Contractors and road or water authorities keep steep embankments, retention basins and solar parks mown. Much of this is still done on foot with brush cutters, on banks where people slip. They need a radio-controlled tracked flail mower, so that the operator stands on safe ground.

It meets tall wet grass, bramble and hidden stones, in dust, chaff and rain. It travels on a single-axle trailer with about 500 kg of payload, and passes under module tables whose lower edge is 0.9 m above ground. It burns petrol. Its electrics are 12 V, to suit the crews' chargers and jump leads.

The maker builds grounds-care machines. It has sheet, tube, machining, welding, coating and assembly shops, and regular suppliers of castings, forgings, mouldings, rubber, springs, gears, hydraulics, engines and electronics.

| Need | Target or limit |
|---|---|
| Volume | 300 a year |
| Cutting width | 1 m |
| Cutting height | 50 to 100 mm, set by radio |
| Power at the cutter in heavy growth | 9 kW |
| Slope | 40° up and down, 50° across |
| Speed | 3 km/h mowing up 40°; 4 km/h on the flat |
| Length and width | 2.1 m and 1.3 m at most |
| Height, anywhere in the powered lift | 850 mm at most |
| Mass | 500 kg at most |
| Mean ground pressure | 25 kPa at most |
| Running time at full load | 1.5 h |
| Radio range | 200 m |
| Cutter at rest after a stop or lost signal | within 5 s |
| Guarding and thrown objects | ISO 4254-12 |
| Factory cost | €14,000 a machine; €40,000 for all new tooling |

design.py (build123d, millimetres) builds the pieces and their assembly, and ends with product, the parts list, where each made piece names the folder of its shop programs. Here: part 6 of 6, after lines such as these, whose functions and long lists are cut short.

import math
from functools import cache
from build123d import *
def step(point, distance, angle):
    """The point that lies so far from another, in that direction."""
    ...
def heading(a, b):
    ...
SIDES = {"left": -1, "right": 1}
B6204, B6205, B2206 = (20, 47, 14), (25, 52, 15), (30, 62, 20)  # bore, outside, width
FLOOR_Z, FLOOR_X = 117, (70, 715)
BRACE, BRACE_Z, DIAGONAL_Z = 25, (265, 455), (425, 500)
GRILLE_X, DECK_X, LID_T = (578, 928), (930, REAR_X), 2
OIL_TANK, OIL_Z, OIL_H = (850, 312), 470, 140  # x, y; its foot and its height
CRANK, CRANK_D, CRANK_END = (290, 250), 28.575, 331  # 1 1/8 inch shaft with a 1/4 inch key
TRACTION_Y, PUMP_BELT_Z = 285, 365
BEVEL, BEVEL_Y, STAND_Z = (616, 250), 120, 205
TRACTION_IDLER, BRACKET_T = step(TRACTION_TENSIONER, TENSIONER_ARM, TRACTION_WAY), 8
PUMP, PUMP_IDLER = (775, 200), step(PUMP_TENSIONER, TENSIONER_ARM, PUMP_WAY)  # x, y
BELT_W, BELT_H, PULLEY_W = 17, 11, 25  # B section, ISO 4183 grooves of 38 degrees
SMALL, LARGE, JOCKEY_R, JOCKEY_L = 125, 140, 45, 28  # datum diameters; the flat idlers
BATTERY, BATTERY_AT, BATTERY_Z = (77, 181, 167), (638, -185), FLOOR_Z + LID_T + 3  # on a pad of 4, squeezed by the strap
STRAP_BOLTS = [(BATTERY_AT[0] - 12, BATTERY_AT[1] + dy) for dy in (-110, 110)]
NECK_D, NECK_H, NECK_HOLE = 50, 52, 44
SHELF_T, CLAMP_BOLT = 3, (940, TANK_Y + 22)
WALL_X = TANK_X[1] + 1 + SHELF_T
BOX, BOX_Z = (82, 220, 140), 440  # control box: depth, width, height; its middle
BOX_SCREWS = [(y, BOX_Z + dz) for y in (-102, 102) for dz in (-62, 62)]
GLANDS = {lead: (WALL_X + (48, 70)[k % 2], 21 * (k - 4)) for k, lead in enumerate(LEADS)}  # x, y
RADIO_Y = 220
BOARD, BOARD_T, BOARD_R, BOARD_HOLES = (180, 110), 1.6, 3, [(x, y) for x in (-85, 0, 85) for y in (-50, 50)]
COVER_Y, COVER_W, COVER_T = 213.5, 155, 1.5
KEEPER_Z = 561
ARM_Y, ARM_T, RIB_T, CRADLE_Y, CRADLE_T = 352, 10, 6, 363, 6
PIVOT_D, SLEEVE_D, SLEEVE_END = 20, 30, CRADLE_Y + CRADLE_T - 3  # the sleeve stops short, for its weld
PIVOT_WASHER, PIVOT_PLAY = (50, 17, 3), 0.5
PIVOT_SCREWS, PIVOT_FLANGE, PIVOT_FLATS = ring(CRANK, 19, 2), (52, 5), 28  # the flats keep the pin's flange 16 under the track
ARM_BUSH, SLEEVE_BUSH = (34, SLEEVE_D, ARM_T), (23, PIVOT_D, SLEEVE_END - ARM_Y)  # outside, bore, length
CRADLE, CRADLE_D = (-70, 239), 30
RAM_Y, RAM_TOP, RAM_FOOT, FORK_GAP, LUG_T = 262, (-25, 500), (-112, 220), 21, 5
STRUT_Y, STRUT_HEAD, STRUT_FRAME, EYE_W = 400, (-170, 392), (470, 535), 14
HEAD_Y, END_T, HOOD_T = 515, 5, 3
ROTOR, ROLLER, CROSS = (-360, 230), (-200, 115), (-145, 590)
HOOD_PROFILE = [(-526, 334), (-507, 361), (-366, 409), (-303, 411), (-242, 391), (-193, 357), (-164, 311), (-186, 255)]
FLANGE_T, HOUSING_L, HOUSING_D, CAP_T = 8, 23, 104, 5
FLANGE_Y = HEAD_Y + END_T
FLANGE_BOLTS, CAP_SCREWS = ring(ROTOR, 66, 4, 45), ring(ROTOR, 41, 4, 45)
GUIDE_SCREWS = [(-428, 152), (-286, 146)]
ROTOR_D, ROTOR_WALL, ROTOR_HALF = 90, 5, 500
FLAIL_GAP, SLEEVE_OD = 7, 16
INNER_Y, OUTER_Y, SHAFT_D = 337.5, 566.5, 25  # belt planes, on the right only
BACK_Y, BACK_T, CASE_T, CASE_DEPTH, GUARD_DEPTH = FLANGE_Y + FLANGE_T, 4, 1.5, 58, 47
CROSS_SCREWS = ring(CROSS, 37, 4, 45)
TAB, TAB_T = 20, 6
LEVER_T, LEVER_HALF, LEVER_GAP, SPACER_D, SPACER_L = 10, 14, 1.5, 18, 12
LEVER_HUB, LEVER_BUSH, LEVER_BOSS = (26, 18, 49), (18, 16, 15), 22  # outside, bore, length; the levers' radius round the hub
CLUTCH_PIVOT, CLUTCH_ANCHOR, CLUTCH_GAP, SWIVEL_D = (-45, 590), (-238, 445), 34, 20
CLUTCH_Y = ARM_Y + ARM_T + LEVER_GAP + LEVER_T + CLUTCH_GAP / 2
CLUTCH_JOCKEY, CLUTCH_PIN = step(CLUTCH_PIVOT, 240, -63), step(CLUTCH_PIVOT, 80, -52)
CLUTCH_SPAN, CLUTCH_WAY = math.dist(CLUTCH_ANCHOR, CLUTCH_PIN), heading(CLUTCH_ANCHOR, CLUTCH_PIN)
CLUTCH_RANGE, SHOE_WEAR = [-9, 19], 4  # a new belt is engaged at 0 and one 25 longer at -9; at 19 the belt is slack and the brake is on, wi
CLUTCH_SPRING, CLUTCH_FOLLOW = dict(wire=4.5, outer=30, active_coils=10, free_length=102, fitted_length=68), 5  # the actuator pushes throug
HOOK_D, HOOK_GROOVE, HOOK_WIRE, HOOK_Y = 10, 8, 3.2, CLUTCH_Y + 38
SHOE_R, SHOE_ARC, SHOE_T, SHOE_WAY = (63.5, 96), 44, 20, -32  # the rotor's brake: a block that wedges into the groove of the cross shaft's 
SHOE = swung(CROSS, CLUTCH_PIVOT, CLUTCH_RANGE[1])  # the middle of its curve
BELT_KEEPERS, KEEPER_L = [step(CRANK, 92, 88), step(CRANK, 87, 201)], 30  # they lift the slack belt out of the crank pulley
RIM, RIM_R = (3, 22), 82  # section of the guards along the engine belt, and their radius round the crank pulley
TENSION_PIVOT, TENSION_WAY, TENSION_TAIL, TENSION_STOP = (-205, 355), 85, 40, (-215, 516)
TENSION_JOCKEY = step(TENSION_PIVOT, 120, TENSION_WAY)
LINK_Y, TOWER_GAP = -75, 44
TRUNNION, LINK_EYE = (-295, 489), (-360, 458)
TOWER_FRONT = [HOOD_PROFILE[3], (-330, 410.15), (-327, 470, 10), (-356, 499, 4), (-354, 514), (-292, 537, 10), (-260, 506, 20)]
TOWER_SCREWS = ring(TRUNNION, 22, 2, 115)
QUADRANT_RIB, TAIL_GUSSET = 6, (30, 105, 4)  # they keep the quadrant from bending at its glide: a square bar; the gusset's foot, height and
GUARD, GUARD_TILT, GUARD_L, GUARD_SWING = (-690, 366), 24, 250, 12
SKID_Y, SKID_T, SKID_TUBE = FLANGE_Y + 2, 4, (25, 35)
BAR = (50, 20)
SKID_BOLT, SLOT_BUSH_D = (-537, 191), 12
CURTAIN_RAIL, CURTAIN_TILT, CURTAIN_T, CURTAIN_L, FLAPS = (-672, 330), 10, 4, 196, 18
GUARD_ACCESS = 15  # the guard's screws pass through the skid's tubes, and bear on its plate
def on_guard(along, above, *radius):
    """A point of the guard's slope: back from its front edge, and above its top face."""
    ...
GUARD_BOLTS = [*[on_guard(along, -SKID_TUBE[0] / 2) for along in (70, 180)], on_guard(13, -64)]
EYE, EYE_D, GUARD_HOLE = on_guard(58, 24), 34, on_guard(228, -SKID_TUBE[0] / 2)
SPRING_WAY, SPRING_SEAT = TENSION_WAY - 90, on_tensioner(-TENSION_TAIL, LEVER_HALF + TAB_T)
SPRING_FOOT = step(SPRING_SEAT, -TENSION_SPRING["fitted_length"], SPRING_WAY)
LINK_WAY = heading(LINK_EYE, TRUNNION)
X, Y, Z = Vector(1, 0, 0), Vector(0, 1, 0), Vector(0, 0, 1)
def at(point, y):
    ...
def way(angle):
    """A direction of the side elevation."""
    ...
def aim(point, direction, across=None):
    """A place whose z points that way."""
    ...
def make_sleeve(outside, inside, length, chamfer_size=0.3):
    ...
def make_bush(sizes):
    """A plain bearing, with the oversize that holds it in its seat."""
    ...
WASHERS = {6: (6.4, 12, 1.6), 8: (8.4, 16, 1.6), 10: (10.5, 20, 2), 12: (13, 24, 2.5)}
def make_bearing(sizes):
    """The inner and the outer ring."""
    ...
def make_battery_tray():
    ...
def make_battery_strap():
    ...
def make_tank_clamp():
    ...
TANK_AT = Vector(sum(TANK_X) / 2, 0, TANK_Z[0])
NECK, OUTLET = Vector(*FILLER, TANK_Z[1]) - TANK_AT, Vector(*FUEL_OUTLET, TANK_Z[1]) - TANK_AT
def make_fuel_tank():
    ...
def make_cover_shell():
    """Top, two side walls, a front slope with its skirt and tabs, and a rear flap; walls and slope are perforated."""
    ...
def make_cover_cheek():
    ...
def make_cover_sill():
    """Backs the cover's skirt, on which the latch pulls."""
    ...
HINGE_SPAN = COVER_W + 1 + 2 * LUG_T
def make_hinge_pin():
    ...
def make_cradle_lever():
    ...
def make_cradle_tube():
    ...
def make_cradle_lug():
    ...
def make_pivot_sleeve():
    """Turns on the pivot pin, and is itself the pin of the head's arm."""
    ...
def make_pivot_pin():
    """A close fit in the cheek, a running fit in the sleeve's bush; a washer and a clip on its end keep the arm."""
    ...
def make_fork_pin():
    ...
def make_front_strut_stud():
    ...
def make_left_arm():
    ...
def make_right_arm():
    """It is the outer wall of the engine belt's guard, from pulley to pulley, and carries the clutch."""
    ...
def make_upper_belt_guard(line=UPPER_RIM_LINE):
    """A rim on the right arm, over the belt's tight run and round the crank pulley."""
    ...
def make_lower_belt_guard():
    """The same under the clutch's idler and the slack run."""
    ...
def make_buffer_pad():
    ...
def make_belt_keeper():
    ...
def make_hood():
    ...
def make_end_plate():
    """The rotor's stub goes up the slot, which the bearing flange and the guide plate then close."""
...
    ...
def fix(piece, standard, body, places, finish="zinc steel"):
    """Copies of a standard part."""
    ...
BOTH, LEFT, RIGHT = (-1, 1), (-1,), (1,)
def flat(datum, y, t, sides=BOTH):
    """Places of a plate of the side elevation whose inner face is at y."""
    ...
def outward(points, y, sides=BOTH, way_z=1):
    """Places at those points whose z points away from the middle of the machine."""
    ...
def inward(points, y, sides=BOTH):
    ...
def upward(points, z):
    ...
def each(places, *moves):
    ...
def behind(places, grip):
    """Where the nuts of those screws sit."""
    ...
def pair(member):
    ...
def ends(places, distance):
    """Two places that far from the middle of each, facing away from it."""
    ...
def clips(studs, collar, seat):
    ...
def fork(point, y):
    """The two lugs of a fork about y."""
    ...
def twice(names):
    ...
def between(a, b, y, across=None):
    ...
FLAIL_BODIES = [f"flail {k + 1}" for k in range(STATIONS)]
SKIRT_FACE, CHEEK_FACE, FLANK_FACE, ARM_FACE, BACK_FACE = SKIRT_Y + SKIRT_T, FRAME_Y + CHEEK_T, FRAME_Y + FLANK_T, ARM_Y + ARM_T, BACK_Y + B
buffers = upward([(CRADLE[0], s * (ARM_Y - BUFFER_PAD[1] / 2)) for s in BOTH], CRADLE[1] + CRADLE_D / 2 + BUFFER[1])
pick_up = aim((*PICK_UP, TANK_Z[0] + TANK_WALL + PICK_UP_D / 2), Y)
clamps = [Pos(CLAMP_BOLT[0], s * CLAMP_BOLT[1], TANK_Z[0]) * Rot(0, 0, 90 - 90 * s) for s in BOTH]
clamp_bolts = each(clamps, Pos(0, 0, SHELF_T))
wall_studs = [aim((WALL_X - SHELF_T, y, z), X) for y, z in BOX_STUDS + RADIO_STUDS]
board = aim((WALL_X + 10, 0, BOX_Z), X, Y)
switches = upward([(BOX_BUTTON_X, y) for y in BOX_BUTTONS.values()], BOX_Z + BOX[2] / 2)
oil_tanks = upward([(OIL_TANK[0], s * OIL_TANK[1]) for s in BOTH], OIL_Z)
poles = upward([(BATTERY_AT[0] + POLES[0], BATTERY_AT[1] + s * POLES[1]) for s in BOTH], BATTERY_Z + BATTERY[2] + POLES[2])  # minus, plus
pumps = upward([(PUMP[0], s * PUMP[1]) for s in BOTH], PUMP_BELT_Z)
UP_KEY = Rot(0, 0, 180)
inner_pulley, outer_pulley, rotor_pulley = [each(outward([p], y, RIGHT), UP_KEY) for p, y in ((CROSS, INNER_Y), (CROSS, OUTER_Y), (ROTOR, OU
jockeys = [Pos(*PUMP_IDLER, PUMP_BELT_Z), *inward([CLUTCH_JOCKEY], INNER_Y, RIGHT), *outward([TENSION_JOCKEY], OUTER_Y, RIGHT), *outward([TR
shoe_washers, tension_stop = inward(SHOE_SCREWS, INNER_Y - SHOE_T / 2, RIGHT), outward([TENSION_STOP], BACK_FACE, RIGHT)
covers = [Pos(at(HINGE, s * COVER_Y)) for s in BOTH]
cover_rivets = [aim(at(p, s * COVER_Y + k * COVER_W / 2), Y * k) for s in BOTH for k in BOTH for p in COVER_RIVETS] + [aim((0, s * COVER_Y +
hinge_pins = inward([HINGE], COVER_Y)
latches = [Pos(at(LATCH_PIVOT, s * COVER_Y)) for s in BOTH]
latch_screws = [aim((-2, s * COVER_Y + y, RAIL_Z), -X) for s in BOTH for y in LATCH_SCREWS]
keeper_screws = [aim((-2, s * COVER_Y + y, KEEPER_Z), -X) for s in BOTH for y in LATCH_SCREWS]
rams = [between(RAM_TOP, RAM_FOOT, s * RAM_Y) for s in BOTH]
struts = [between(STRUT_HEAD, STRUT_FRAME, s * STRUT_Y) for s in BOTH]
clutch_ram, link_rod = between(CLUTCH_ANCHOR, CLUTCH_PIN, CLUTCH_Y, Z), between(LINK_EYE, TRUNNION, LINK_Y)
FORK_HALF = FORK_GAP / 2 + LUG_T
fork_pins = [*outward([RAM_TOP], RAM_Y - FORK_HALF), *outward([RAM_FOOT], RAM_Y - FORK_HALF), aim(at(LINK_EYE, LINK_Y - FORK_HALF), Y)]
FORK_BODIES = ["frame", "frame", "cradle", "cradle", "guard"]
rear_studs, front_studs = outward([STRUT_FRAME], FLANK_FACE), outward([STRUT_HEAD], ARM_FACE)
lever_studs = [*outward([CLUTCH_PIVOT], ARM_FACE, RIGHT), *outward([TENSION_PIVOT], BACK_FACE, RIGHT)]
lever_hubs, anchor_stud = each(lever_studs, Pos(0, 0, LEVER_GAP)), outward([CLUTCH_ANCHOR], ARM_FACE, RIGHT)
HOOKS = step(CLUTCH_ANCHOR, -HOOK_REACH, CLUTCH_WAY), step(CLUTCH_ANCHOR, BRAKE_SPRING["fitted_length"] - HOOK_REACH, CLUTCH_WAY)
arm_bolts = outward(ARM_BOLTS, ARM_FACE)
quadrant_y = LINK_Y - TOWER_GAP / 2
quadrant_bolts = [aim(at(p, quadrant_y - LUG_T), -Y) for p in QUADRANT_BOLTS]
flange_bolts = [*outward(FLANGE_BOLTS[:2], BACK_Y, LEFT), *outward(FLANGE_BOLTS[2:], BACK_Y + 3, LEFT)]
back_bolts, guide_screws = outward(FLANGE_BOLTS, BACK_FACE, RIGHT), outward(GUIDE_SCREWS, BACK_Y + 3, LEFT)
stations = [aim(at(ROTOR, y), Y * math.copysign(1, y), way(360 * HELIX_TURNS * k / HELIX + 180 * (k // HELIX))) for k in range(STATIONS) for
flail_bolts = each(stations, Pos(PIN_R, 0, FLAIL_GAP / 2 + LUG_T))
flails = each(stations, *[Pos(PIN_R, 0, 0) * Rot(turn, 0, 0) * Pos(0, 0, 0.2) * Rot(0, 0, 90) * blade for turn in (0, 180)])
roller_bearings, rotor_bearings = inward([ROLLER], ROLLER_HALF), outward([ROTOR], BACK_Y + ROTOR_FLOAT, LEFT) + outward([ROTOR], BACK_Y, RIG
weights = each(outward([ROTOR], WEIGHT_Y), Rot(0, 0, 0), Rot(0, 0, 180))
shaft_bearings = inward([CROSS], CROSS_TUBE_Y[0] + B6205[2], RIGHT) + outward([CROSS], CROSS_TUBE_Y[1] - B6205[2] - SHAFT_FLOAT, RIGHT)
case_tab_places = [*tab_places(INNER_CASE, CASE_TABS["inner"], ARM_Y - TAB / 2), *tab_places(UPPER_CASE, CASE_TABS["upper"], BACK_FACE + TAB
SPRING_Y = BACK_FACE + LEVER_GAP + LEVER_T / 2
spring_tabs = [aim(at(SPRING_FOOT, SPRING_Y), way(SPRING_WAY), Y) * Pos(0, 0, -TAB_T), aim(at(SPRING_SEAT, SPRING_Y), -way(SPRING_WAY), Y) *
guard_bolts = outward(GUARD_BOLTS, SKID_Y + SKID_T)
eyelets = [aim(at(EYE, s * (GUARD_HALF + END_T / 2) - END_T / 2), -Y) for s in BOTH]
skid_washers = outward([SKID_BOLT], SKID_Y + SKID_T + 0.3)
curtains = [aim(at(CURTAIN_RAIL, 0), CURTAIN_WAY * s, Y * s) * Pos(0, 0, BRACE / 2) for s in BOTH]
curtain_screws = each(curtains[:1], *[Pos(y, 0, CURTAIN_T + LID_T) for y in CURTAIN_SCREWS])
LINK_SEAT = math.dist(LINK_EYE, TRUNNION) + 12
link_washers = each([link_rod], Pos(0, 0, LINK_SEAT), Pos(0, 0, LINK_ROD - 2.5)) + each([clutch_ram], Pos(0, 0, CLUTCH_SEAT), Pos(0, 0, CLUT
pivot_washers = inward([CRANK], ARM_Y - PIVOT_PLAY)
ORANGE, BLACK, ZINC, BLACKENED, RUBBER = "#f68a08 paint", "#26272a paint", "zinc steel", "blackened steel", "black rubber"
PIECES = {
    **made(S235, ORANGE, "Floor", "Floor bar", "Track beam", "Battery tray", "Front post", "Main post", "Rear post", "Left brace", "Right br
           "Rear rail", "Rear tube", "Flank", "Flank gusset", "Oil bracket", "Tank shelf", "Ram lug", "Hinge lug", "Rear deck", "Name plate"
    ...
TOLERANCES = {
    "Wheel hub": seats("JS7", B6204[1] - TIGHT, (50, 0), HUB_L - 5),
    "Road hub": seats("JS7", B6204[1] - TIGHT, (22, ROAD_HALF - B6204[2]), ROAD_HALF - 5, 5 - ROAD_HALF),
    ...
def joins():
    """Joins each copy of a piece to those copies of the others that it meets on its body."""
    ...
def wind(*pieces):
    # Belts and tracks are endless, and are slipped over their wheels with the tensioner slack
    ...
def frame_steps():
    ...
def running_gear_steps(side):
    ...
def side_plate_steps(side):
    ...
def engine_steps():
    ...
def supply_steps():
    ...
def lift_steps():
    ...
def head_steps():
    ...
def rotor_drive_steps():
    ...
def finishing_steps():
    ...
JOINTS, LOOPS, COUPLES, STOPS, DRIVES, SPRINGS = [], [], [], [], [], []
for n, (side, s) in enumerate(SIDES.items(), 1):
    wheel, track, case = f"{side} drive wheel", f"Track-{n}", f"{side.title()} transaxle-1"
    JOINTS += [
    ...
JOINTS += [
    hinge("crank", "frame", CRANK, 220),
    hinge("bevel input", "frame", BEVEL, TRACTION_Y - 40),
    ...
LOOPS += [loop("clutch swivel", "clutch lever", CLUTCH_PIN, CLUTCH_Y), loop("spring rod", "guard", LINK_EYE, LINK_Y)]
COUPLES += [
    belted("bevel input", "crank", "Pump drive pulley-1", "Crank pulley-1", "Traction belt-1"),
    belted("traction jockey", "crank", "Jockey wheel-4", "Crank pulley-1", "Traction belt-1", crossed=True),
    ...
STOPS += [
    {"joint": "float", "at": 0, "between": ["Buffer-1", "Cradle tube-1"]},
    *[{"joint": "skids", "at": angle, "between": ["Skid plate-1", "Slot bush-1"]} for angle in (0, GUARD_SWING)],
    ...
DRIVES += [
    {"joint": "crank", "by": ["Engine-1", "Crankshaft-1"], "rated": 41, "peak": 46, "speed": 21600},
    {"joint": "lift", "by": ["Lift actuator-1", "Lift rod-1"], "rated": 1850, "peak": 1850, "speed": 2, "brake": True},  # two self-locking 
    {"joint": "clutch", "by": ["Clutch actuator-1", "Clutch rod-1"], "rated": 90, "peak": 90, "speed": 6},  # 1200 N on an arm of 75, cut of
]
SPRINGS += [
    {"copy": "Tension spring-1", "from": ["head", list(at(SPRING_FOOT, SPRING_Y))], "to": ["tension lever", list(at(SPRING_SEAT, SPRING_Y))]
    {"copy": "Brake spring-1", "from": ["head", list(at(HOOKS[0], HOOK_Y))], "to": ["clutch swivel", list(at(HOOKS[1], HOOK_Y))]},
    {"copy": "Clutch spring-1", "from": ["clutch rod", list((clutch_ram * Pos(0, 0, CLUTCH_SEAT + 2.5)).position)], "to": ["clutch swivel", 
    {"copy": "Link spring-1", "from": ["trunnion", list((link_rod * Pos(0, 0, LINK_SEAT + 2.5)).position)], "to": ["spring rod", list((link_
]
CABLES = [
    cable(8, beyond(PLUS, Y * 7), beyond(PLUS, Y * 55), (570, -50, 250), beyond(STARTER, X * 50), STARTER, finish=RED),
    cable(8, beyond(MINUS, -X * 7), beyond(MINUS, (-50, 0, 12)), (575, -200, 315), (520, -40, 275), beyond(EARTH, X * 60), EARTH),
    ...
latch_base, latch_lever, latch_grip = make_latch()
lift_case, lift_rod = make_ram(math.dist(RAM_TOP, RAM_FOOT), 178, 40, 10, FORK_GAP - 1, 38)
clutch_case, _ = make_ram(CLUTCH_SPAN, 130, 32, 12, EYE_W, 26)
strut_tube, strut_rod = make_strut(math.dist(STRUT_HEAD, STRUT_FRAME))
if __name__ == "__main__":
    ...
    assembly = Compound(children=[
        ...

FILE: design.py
        *fix("Clutch lever screw, thread lock", "ISO4017 M10x50", "clutch lever", inward([CLUTCH_JOCKEY], INNER_Y - JOCKEY_L / 2, RIGHT)),  # Clutch lever screw, thread lock
        *fix("Tension jockey screw, thread lock", "ISO4017 M10x55", "tension lever", each(jockeys[2:3], Pos(0, 0, JOCKEY_L / 2))),  # Tension jockey screw, thread lock
        *put("Jockey spacer", make_jockey_spacer(), ["clutch lever", "head"], inward([CLUTCH_JOCKEY], ARM_FACE + LEVER_GAP, RIGHT) + tension_stop),  # Jockey spacer
        *put("Short spacer", make_short_spacer(), "tension lever", behind(jockeys[2:3], JOCKEY_L / 2)),  # Short spacer
        *put("Cooling fan", make_fan(), "* pump", each(pumps, Pos(0, 0, FAN_SEAT))),  # Cooling fan
        *fix("Fan screw, thread lock", "ISO4017 M6x16", "* pump", each(pumps, Pos(0, 0, FAN_SEAT + 4))),  # Fan screw, thread lock

        *put("Traction belt", make_belt([(CRANK, SMALL / 2), (BEVEL, SMALL / 2), (TRACTION_IDLER, -JOCKEY_R - 3.5)]), "frame", [Pos(0, TRACTION_Y, 0) * Rot(90, 0, 0)]),  # Traction belt
        *put("Pump belt", make_belt([((BEVEL[0], BEVEL_Y), SMALL / 2), (PUMP_IDLER, -JOCKEY_R - 3.5), ((PUMP[0], -PUMP[1]), SMALL / 2), (PUMP, SMALL / 2)]), "frame", [Pos(0, 0, PUMP_BELT_Z)]),  # Pump belt
        *put("Engine belt", make_belt([(CROSS, LARGE / 2), (CLUTCH_JOCKEY, -JOCKEY_R - 3.5), (CRANK, SMALL / 2)]), "head", [Pos(0, INNER_Y, 0) * Rot(90, 0, 0)]),  # Engine belt
        *put("Rotor belt", make_belt([(CROSS, SMALL / 2), (ROTOR, LARGE / 2), (TENSION_JOCKEY, -JOCKEY_R - 3.5)]), "head", [Pos(0, OUTER_Y, 0) * Rot(90, 0, 0)]),  # Rotor belt

        *put("Fuel tank", make_fuel_tank(), "frame", [Pos(TANK_AT)]),  # Fuel tank
        *put("Filler neck", make_filler_neck(), "frame", [Pos(TANK_AT + NECK)]),  # Filler neck
        *put("Fuel cap", make_cap(NECK_D, 70, 16), "frame", [Pos(TANK_AT + NECK + Z * NECK_H)]),  # Fuel cap
        *put("Fuel elbow", make_fuel_elbow(), "frame", [Pos(TANK_AT + OUTLET)]),  # Fuel elbow
        *put("Fuel pick-up", make_pick_up(), "frame", [pick_up]),  # Fuel pick-up
        *put("Tank clamp", make_tank_clamp(), "frame", clamps),  # Tank clamp
        *fix("Clamp screw", "ISO4017 M8x20", "frame", clamp_bolts),  # Clamp screw
        *fix("Clamp nut", "ISO10511 M8", "frame", behind(clamp_bolts, 2 * SHELF_T)),  # Clamp nut
        *put("Oil tank", make_oil_tank(), "frame", oil_tanks),  # Oil tank
        *put("Oil cap", make_cap(34, 42, 13), "frame", each(oil_tanks, Pos(0, 0, OIL_H))),  # Oil cap
        *fix("Oil tank nut", "ISO4035 M16", "frame", behind(oil_tanks, SHELF_T)),  # Oil tank nut
        *put("Battery tray", make_battery_tray(), "frame", upward([BATTERY_AT], FLOOR_Z)),  # Battery tray
        *put("Battery pad", make_battery_pad(), "frame", upward([BATTERY_AT], FLOOR_Z + LID_T)),  # Battery pad
        *put("Battery", make_battery(), "frame", upward([BATTERY_AT], BATTERY_Z)),  # Battery
        *put("Fuse holder", make_fuse_holder(), "frame", poles[1:]),  # Fuse holder
        *fix("Pole screw", "ISO4017 M5x8", "frame", [poles[0], poles[1] * Pos(0, 0, 2)]),  # Pole screw
        *put("Battery strap", make_battery_strap(), "frame", upward([(STRAP_BOLTS[0][0], BATTERY_AT[1])], FLOOR_Z)),  # Battery strap
        *fix("Wall stud", "STUD M6x16", "frame", wall_studs),  # Wall stud
        *fix("Wall nut", "ISO10511 M6", "frame", each(wall_studs, Pos(0, 0, SHELF_T + 3))),  # Wall nut
        *put("Control box", make_control_box(), "frame", [Pos(WALL_X, 0, BOX_Z)]),  # Control box
        *put("Box lid", make_box_lid(), "frame", [Pos(WALL_X + BOX[0], 0, BOX_Z)]),  # Box lid
        *fix("Lid screw", "ISO4762 M4x16", "frame", [aim((WALL_X + BOX[0] + 5, y, z), X) for y, z in BOX_SCREWS]),  # Lid screw
        *put("Relay board", make_relay_board(), "frame", [board]),  # Relay board
        *fix("Board screw, thread lock", "ISO7045 M3x8", "frame", each([board], *upward(BOARD_HOLES, BOARD_T))),  # Board screw, thread lock
        *fix("Cable gland", "GLAND M16", "frame", behind(upward(GLANDS.values(), BOX_Z), BOX[2] / 2), "black plastic"),  # Cable gland
        *put("Stop button", make_panel_switch([(15, 44), (9, 44), (9, 52), (20, 54), (20, 64, 6), (0, 66)]), "frame", switches[:1]),  # Stop button
        *put("Key switch", make_panel_switch([(9, 6), (9, 16), (0, 16)]), "frame", switches[1:]),  # Key switch
        *put("Switch nut", make_switch_nut(), "frame", behind(switches, 3)),  # Switch nut
        *put("Radio receiver", make_receiver(), "frame", [Pos(WALL_X, RADIO_Y, BOX_Z)]),  # Radio receiver

        *put("Cover shell", make_cover_shell(), "* cover", covers),  # Cover shell
        *put("Cover cheek", make_cover_cheek(), "* cover", each(covers, *[Pos(0, s * (COVER_W / 2 - 1.5 * COVER_T), 0) for s in BOTH])),  # Cover cheek
        *put("Cover sill", make_cover_sill(), "* cover", [Pos(COVER_T, s * COVER_Y, KEEPER_Z) for s in BOTH]),  # Cover sill
        *fix("Cover rivet", "RIVET 5x3", "* cover", cover_rivets),  # Cover rivet
        *put("Hinge pin", make_hinge_pin(), "frame", hinge_pins),  # Hinge pin
        *fix("Hinge clip", "DIN6799 6", "frame", each(ends(hinge_pins, HINGE_SPAN / 2 + 0.25), Rot(0, 0, 180))),  # Hinge clip
        *put("Latch base", latch_base, "frame", latches),  # Latch base
        *put("Latch lever", latch_lever, "* latch", latches),  # Latch lever
        *put("Latch grip", latch_grip, "* latch", latches),  # Latch grip
        *fix("Latch screw, thread lock", "ISO7380 M4x12", "frame", latch_screws),  # Latch screw, thread lock
        *put("Latch nut", make_rivet_nut(4), "frame", each(latch_screws, Pos(0, 0, -2))),  # Latch nut
        *put("Keeper", make_keeper(), "* cover", [Pos(0, s * COVER_Y, KEEPER_Z) for s in BOTH]),  # Keeper
        *fix("Keeper screw", "ISO7380 M4x12", "* cover", keeper_screws),  # Keeper screw
        *fix("Keeper nut", "ISO10511 M4", "* cover", behind(keeper_screws, 2 * COVER_T + 2)),  # Keeper nut

        *put("Cradle tube", make_cradle_tube(), "cradle", inward([CRADLE], CRADLE_Y + CRADLE_T, LEFT)),  # Cradle tube
        *put("Cradle plug", make_tube_plug(CRADLE_D, CRADLE_D - 8), "cradle", outward([CRADLE], CRADLE_Y + CRADLE_T)),  # Cradle plug
        *put("Cradle lever", make_cradle_lever(), "cradle", flat(CRANK, CRADLE_Y, CRADLE_T)),  # Cradle lever
        *put("Cradle lug", make_cradle_lug(), "cradle", fork(CRADLE, -RAM_Y) + fork(CRADLE, RAM_Y)),  # Cradle lug
        *put("Pivot sleeve", make_pivot_sleeve(), "cradle", inward([CRANK], SLEEVE_END)),  # Pivot sleeve
        *put("Sleeve bush", make_bush(SLEEVE_BUSH), "cradle", inward([CRANK], SLEEVE_END)),  # Sleeve bush
        *put("Arm bush", make_bush(ARM_BUSH), "head", outward([CRANK], ARM_Y)),  # Arm bush
        *put("Pivot pin", make_pivot_pin(), "frame", outward([CRANK], CHEEK_FACE)),  # Pivot pin
        *fix("Pivot screw, thread lock", "ISO4017 M5x10", "frame", outward(PIVOT_SCREWS, CHEEK_FACE + 5)),  # Pivot screw, thread lock
        *put("Pivot washer", make_sleeve(*PIVOT_WASHER, 0), "frame", pivot_washers),  # Pivot washer
        *fix("Pivot clip", "DIN6799 12", "frame", each(pivot_washers, Pos(0, 0, PIVOT_WASHER[2] + 0.15))),  # Pivot clip
        *put("Lift actuator", lift_case, "* lift actuator", rams),  # Lift actuator
        *put("Lift rod", lift_rod, "* lift rod", rams),  # Lift rod
        *put("Fork pin", make_fork_pin(), FORK_BODIES, fork_pins),  # Fork pin
        *fix("Fork clip", "DIN6799 8", FORK_BODIES, each(fork_pins, Pos(0, 0, 2 * FORK_HALF + 0.45))),  # Fork clip
        *put("Strut tube", strut_tube, "* strut tube", struts),  # Strut tube
        *put("Strut rod", strut_rod, "* strut rod", struts),  # Strut rod
        *put("Left arm", make_left_arm(), "head", flat(CRANK, ARM_Y, ARM_T, LEFT)),  # Left arm
        *put("Right arm", make_right_arm(), "head", flat(CRANK, ARM_Y, ARM_T, RIGHT)),  # Right arm
        *put("Belt keeper", make_belt_keeper(), "head", inward(BELT_KEEPERS, ARM_FACE, RIGHT)),  # Belt keeper
        *put("Upper belt guard", make_upper_belt_guard(), "head", flat(CRANK, ARM_Y, -RIM[1], RIGHT)),  # Upper belt guard
        *put("Lower belt guard", make_lower_belt_guard(), "head", flat(CRANK, ARM_Y, -RIM[1], RIGHT)),  # Lower belt guard
        *put("Buffer pad", make_buffer_pad(), "head", buffers),  # Buffer pad
        *put("Buffer", make_buffer(), "head", buffers),  # Buffer
        *put("Front strut stud", make_front_strut_stud(), "head", front_studs),  # Front strut stud
        *fix("Strut clip", "DIN6799 10", ["frame", "frame", "head", "head"], clips(outward([STRUT_FRAME], STRUT_Y - EYE_W / 2) + outward([STRUT_HEAD], STRUT_Y - EYE_W / 2), 0, EYE_W)),  # Strut clip
        *fix("Arm screw", "ISO4017 M10x30", "head", arm_bolts),  # Arm screw
        *fix("Arm nut", "ISO10511 M10", "head", behind(arm_bolts, ARM_T + RIB_T)),  # Arm nut

        *put("Hood", make_hood(), "head", [Pos(at(ROTOR, 0))]),  # Hood
        *put("End plate", make_end_plate(), "head", flat(ROTOR, HEAD_Y, END_T)),  # End plate
        *put("Hood rib", make_hood_rib(), "head", flat(ROTOR, ARM_Y - RIB_T, RIB_T)),  # Hood rib
        *put("Tower tail", make_tower_tail(), "head", [Pos(at(TRUNNION, LINK_Y - (TOWER_GAP + LUG_T) / 2))]),  # Tower tail
        *put("Tail gusset", make_tail_gusset(), "head", [aim(at(step(HOOD_PROFILE[5], 15, slope), quadrant_y - LUG_T), way(slope), -Y) for slope in [heading(HOOD_PROFILE[5], HOOD_PROFILE[4])]]),  # Tail gusset
        *put("Tower plate", make_tower_plate(), "head", [Pos(at(TRUNNION, LINK_Y + (TOWER_GAP + LUG_T) / 2))]),  # Tower plate
        *put("Tower roof", make_tower_roof(), "head", [aim(at(step(TOWER_FRONT[4], 29, roof), LINK_Y), way(roof - 90), way(roof)) * Pos(0, 0, 3) for roof in [heading(*TOWER_FRONT[4:6])]]),  # Tower roof
        *put("Tower disc", make_tower_disc(), "head", [Pos(at(TRUNNION, quadrant_y - LUG_T - 1.5))]),  # Tower disc
        *fix("Tower screw, thread lock", "ISO7380 M5x8", "head", [aim(at(p, quadrant_y - LUG_T - 3), -Y) for p in TOWER_SCREWS]),  # Tower screw, thread lock
        *put("Quadrant", make_quadrant(), "head", [Pos(at(CRANK, quadrant_y + 2))]),  # Quadrant
        *put("Quadrant rib", make_quadrant_rib(), "head", [Pos(at(CRANK, quadrant_y + 4 + QUADRANT_RIB / 2))]),  # Quadrant rib
        *fix("Quadrant screw", "ISO4017 M8x20", "head", quadrant_bolts),  # Quadrant screw
        *fix("Quadrant nut", "ISO10511 M8", "head", behind(quadrant_bolts, LUG_T + 4)),  # Quadrant nut
        *put("Bearing flange", make_bearing_flange(), "head", flat(ROTOR, FLANGE_Y, FLANGE_T)),  # Bearing flange
        *put("Wrap collar", make_wrap_collar(), "head", inward([ROTOR], FLANGE_Y)),  # Wrap collar
        *put("Float housing", make_float_housing(), "head", outward([ROTOR], BACK_Y, LEFT)),  # Float housing
        *put("Bearing housing", make_bearing_housing(), "head", outward([ROTOR], BACK_Y, RIGHT)),  # Bearing housing
        *put("Bearing cap", make_bearing_cap(), "head", flat(ROTOR, BACK_Y + HOUSING_L, CAP_T, LEFT)),  # Bearing cap
        *put("Rotor bearing inner ring", make_bearing(B2206)[0], "rotor", rotor_bearings),  # Rotor bearing inner ring
        *put("Rotor bearing outer ring", make_bearing(B2206)[1], "head", rotor_bearings),  # Rotor bearing outer ring
        *fix("Cap screw, thread lock", "ISO4017 M8x40", "head", outward(CAP_SCREWS, BACK_Y + HOUSING_L + CAP_T, LEFT), BLACKENED),  # Cap screw, thread lock
        *fix("Housing screw, thread lock", "ISO4017 M8x35", "head", outward(CAP_SCREWS, BACK_Y + HOUSING_L, RIGHT)),  # Housing screw, thread lock
        *fix("Flange screw, thread lock", "ISO4017 M10x25", "head", flange_bolts + back_bolts, BLACKENED),  # Flange screw, thread lock
        *put("Weld nut", make_weld_nut(), "head", inward(FLANGE_BOLTS, HEAD_Y)),  # Weld nut
        *put("Guide plate", make_guide_plate(), "head", flat(ROTOR, BACK_Y, 3, LEFT)),  # Guide plate
        *put("Guide spacer", make_guide_spacer(), "head", outward(GUIDE_SCREWS, FLANGE_Y, LEFT)),  # Guide spacer
        *fix("Guide screw", "ISO4017 M8x25", "head", guide_screws),  # Guide screw
        *fix("Guide nut", "ISO10511 M8", "head", inward(GUIDE_SCREWS, HEAD_Y, LEFT)),  # Guide nut
        *put("Rotor tube", make_rotor_tube(), "rotor", inward([ROTOR], ROTOR_HALF, LEFT)),  # Rotor tube
        *put("Rotor stub", make_rotor_stub(), "rotor", outward([ROTOR], ROTOR_HALF, LEFT)),  # Rotor stub
        *put("Drive stub", make_drive_stub(), "rotor", each(outward([ROTOR], ROTOR_HALF, RIGHT), UP_KEY)),  # Drive stub
        *put("Flail lug", make_flail_lug(), "rotor", each(stations, *[Pos(0, 0, s * (FLAIL_GAP + LUG_T) / 2) for s in BOTH])),  # Flail lug
        *put("Balance weight", make_balance_weight(), "rotor", weights),  # Balance weight
        *put("Flail", make_flail(), twice(FLAIL_BODIES), flails),  # Flail
        *put("Flail sleeve", make_flail_sleeve(), "rotor", each(flail_bolts, Pos(0, 0, -FLAIL_GAP - LUG_T))),  # Flail sleeve
        *fix("Flail screw", "ISO4017 M10x30", "rotor", flail_bolts),  # Flail screw
        *fix("Flail nut", "ISO10511 M10", "rotor", behind(flail_bolts, FLAIL_GAP + 2 * LUG_T)),  # Flail nut
        *put("Roller tube", make_roller_tube(), "roller", inward([ROLLER], ROLLER_HALF, LEFT)),  # Roller tube
        *put("Roller hub", make_roller_hub(), "roller", outward([ROLLER], ROLLER_HALF)),  # Roller hub
        *put("Roller bearing inner ring", make_bearing(B6204)[0], "head", roller_bearings),  # Roller bearing inner ring
        *put("Roller bearing outer ring", make_bearing(B6204)[1], "roller", roller_bearings),  # Roller bearing outer ring

        *put("Shaft housing", make_shaft_housing(), "head", outward([CROSS], sum(CROSS_TUBE_Y) / 2, RIGHT)),  # Shaft housing
        *put("Cross shaft", make_cross_shaft(), "cross shaft", each(inner_pulley, Pos(0, 0, -PULLEY_W / 2))),  # Cross shaft
        *put("Shaft bearing inner ring", make_bearing(B6205)[0], "cross shaft", shaft_bearings),  # Shaft bearing inner ring
        *put("Shaft bearing outer ring", make_bearing(B6205)[1], "head", shaft_bearings),  # Shaft bearing outer ring
        *fix("Inner housing screw, thread lock", "ISO4017 M6x20", "head", inward(CROSS_SCREWS, ARM_Y, RIGHT)),  # Inner housing screw, thread lock
        *fix("Outer housing screw, thread lock", "ISO4017 M6x12", "head", outward(CROSS_SCREWS, BACK_FACE, RIGHT)),  # Outer housing screw, thread lock
        *put("Backplate", make_backplate(), "head", flat(ROTOR, BACK_Y, BACK_T, RIGHT)),  # Backplate
        *put("Case tab", make_case_tab(), "head", case_tab_places),  # Case tab
        *put("Spring tab", make_spring_tab(), ["head", "tension lever"], spring_tabs),  # Spring tab
        *put("Inner case", make_inner_case(), "head", flat(CROSS, ARM_Y - GUARD_DEPTH + CASE_T, 0, RIGHT)),  # Inner case
        *put("Upper case", make_upper_case(), "head", flat(CROSS, BACK_FACE + CASE_DEPTH, 0, RIGHT)),  # Upper case
        *put("Lower case", make_lower_case(), "head", flat(ROTOR, BACK_FACE + CASE_DEPTH, 0, RIGHT)),  # Lower case
        *fix("Case screw, thread lock", "ISO7380 M6x8", "head", each(case_tab_places, Pos(0, 0, TAB_T + CASE_T))),  # Case screw, thread lock
        *put("Lever stud", make_lever_stud(), "head", lever_studs),  # Lever stud
        *put("Anchor stud", make_anchor_stud(), "head", anchor_stud),  # Anchor stud
        *put("Lever hub", make_lever_hub(), ["clutch lever", "tension lever"], lever_hubs),  # Lever hub
        *put("Lever bush", make_bush(LEVER_BUSH), twice(["clutch lever", "tension lever"]), each(lever_hubs, Pos(), Pos(0, 0, LEVER_HUB[2] - LEVER_BUSH[2]))),  # Lever bush
        *fix("Lever clip", "DIN6799 12", "head", clips(lever_studs, LEVER_GAP, LEVER_HUB[2])),  # Lever clip
        *fix("Clutch clip", "DIN6799 10", "head", clips(outward([CLUTCH_ANCHOR], CLUTCH_Y - EYE_W / 2, RIGHT), 0, EYE_W)),  # Clutch clip
        *put("Clutch lever", make_clutch_lever(), "clutch lever", flat(CLUTCH_PIVOT, ARM_FACE + LEVER_GAP, LEVER_T, RIGHT)),  # Clutch lever
        *put("Clutch cheek", make_clutch_cheek(), "clutch lever", flat(CLUTCH_PIVOT, CLUTCH_Y + CLUTCH_GAP / 2, LUG_T, RIGHT)),  # Clutch cheek
        *put("Clutch swivel", make_clutch_swivel(), "clutch swivel", [aim(at(CLUTCH_PIN, CLUTCH_Y), Y, way(CLUTCH_WAY))]),  # Clutch swivel
        *put("Clutch spring", make_clutch_spring(), "clutch swivel", [clutch_ram * Pos(0, 0, CLUTCH_SEAT + 2.5)]),  # Clutch spring
        *fix("Clutch nut", "ISO10511 M10", "clutch rod", [clutch_ram * Pos(0, 0, CLUTCH_NUT)]),  # Clutch nut
        *put("Brake spring", make_brake_spring(), "head", [between(*HOOKS, HOOK_Y)]),  # Brake spring
        *put("Brake shoe", make_brake_shoe(), "clutch lever", [aim(at(SHOE, INNER_Y), Y, way(SHOE_WAY + CLUTCH_RANGE[1]))]),  # Brake shoe
        *put("Shoe spacer", make_shoe_spacer(), "clutch lever", behind(shoe_washers, SHOE_T)),  # Shoe spacer
        *fix("Shoe washer", "ISO7089 M6", "clutch lever", shoe_washers),  # Shoe washer
        *fix("Shoe screw, thread lock", "ISO4017 M6x45", "clutch lever", each(shoe_washers, Pos(0, 0, WASHERS[6][2]))),  # Shoe screw, thread lock
        *put("Clutch actuator", clutch_case, "clutch actuator", [clutch_ram]),  # Clutch actuator
        *put("Clutch rod", make_clutch_rod(), "clutch rod", [clutch_ram]),  # Clutch rod
        *put("Tension lever", make_tension_lever(), "tension lever", flat(TENSION_PIVOT, BACK_FACE + LEVER_GAP, LEVER_T, RIGHT)),  # Tension lever
        *put("Tension spring", make_tension_spring(), "head", [aim(at(SPRING_FOOT, SPRING_Y), way(SPRING_WAY))]),  # Tension spring
        *fix("Stop screw", "ISO4017 M10x30", "head", each(tension_stop, Pos(0, 0, SPACER_L))),  # Stop screw
        *fix("Stop nut", "ISO10511 M10", "head", behind(tension_stop, BACK_T)),  # Stop nut
        *fix("Peg washer", "ISO7089 M6", ["head", "tension lever"], each(spring_tabs, Pos(0, 0, TAB_T))),  # Peg washer
        *fix("Spring peg, thread lock", "ISO4762 M6x6", ["head", "tension lever"], each(spring_tabs, Pos(0, 0, TAB_T + WASHERS[6][2]))),  # Spring peg, thread lock

        *put("Skid plate", make_skid_plate(), "guard", flat(ROLLER, SKID_Y, SKID_T)),  # Skid plate
        *put("Skid top", make_skid_top(), "guard", pair(SKID_TOP)),  # Skid top
        *put("Skid runner", make_skid_runner(), "guard", flat(ROLLER, SKID_TUBE_Y, 0)),  # Skid runner
        *put("Skid plug", make_skid_plug(), "guard", pair(SKID_TOP)),  # Skid plug
        *put("Hole plug", make_tube_plug(GUARD_ACCESS + 2, GUARD_ACCESS, 5), "guard", outward(GUARD_BOLTS, SKID_TUBE_Y + SKID_TUBE[1] / 2)),  # Hole plug
        *put("Skid bush", make_skid_bush(), "head", outward([ROLLER], FLANGE_Y)),  # Skid bush
        *fix("Roller washer", "ISO7089 M12", "head", outward([ROLLER], SKID_Y + SKID_T + 0.3)),  # Roller washer
        *fix("Roller screw, thread lock", "ISO4017 M12x30", "head", outward([ROLLER], SKID_Y + SKID_T + 2.8)),  # Roller screw, thread lock
        *put("Slot bush", make_slot_bush(), "head", outward([SKID_BOLT], FLANGE_Y)),  # Slot bush
        *fix("Skid washer", "ISO7089 M8", "head", skid_washers),  # Skid washer
        *fix("Skid screw", "ISO4017 M8x25", "head", each(skid_washers, Pos(0, 0, WASHERS[8][2]))),  # Skid screw
        *fix("Skid nut", "ISO10511 M8", "head", inward([SKID_BOLT], HEAD_Y)),  # Skid nut
        *put("Guard side", make_guard_side(), "guard", flat(GUARD, GUARD_HALF, END_T)),  # Guard side
        *put("Guard bar", make_guard_bar(), "guard", [Pos(way(GUARD_TILT) * u) * GUARD_BAR.place for u in (0, GUARD_L - BAR[0])]),  # Guard bar
        *put("Curtain bar", make_curtain_bar(), "guard", [CURTAIN_BAR.place]),  # Curtain bar
        *put("Guard panel", make_guard_panel(), "guard", [aim(at(on_guard(BAR[0], 0), 0), GUARD_UP, way(GUARD_TILT))]),  # Guard panel
        *put("Link arm", make_link_arm(), "guard", fork(LINK_EYE, LINK_Y)),  # Link arm
        *put("Eyelet", make_eyelet(), "guard", eyelets),  # Eyelet
        *put("Eyelet washer", make_sleeve(EYE_D + 8, EYE_D, 1.5, 0), "guard", behind(eyelets, END_T)),  # Eyelet washer
        *fix("Guard screw", "ISO7380 M8x20", "guard", guard_bolts, BLACKENED),  # Guard screw
        *fix("Guard nut", "ISO10511 M8", "guard", inward(GUARD_BOLTS, GUARD_HALF)),  # Guard nut
        *put("Curtain", make_curtain(), "guard", curtains),  # Curtain
        *put("Clamp strip", make_clamp_strip(), "guard", each(curtains, Pos(0, 0, CURTAIN_T))),  # Clamp strip
        *fix("Curtain screw", "ISO7380 M6x45", "guard", curtain_screws),  # Curtain screw

        *fix("Curtain nut", "ISO10511 M6", "guard", behind(curtain_screws, BRACE + 2 * (CURTAIN_T + LID_T))),  # Curtain nut
        *put("Trunnion", make_trunnion(), "trunnion", [aim(at(TRUNNION, LINK_Y), Y, way(LINK_WAY))]),  # Trunnion
        *put("Eye bolt", make_eye_bolt(), "spring rod", [link_rod]),  # Eye bolt
        *put("Link washer", make_sleeve(30, 10.5, 2.5, 0), ["trunnion", "spring rod", "clutch rod", "clutch swivel"], link_washers),  # Link washer
        *put("Link spring", make_link_spring(), "trunnion", [link_rod * Pos(0, 0, LINK_SEAT + 2.5)]),  # Link spring
        *fix("Link nut", "ISO10511 M10", "spring rod", [link_rod * Pos(0, 0, LINK_ROD)]),  # Link nut
    ])

    product = {
        "name": "Radio-controlled tracked flail mower",
        "yearly": 300,
        "pieces": PIECES | STANDARDS,
        "bodies": {body: [name for name in COPIES if COPIES[name][0] == body] for body in ["frame", *[joint["moves"] for joint in JOINTS]]},
        "joins": joins(),
        "joints": JOINTS,
        "stops": STOPS,
        "loops": LOOPS,
        "couples": COUPLES,
        "springs": SPRINGS,
        "bends": [["Engine belt-1", "Jockey wheel-2"], ["Rotor belt-1", "Jockey wheel-3"], ["Pump belt-1", "Jockey wheel-1"], ["Traction belt-1", "Jockey wheel-4"]],
        "drives": DRIVES,
        "rolls": {"along": [-1, 0, 0], "wheels": [[f"{side} drive wheel", f"Drive disc-{2 * n}"] for n, side in enumerate(SIDES, 1)]},
        "tools": [{"on": "Hood-1", "at": list(at(ROTOR, 0)), "payload_kg": 0}],  # it carries nothing but its head
        # Supply: 12 V from the 20 Ah battery, which the engine's coil charges at 20 A. The starter (150 A) has unfused cables of its own.
        # Control rail: 12 V, through a 2 A fuse on the board, the key switch, the stop button and a relay that holds itself, to the receiver and all relay coils.
        # After a stop that relay stays out until the key is turned to reset, and the receiver then waits for a new start with all controls at rest.
        # Drive rail: 12 V, through the 40 A fuse on the battery's pole and the main relay, which the stop button or a lost signal drops.
        # Lift actuators, 2 x 8 A: each a reversing pair of relays, 10 A fuses and its lift cable, which also returns its potentiometer.
        # Clutch actuator, 4 A: one relay, a 7 A fuse and the clutch cable. Without power it lets go, and the brake spring declutches and brakes the rotor;
        # its home switch feeds the starter relay's coil, so the engine cranks only with the rotor off.
        # Servos, 2 x 3 A: 5 A fuses and receiver pulses, by the servo cables; without power the transaxles' springs centre the pumps.
        # Brakes, 2 x 2 A to release: a relay, a 7 A fuse and the brake cable. By the engine cable: starter solenoid, 4 A, by a relay and a 7 A fuse;
        # fuel solenoid, from the drive rail by a 2 A fuse; ignition, earthed by a relay at rest. Plugs and ring lugs are left off
        "cables": CABLES,
        "order": [*frame_steps(), *lift_steps(), *engine_steps(), *running_gear_steps("left"), *running_gear_steps("right"), *supply_steps(), *wind("Track"), *side_plate_steps("left"), *side_plate_steps("right"),
                  *head_steps(), *rotor_drive_steps(), *finishing_steps()],
        "show": [
            {"move": {"lift": 10, "float": 0, "skids": GUARD_SWING, "clutch": CLUTCH_RANGE[1], "clutch link": CLUTCH_FOLLOW}, "seconds": 1},
            {"move": {"lift": -3, "float": 0, "skids": 0, "clutch": 0, "clutch link": 0}, "seconds": 1},
            {"move": {"roll": 600, "lift": -3, "float": 0, "crank": 1600, "left swashplate": 15, "right swashplate": 15}, "seconds": 2, "steady": True},
            {"move": {"roll": 900, "lift": -3, "float": 14, "crank": 2400}, "seconds": 1, "steady": True},
            {"move": {"roll": 1000, "lift": 0, "float": 0, "crank": 3000, "left swashplate": 0, "right swashplate": 0}, "seconds": 1},
        ],
        "tolerances": TOLERANCES,
        "spec": {"size": [1840, 1150, 690], "grams": 419000, "volts": 12, "use": "vehicle, outdoor", "rpm": 3600, "hot": {"Silencer-1": 400, "Engine-1": 100}},
    }
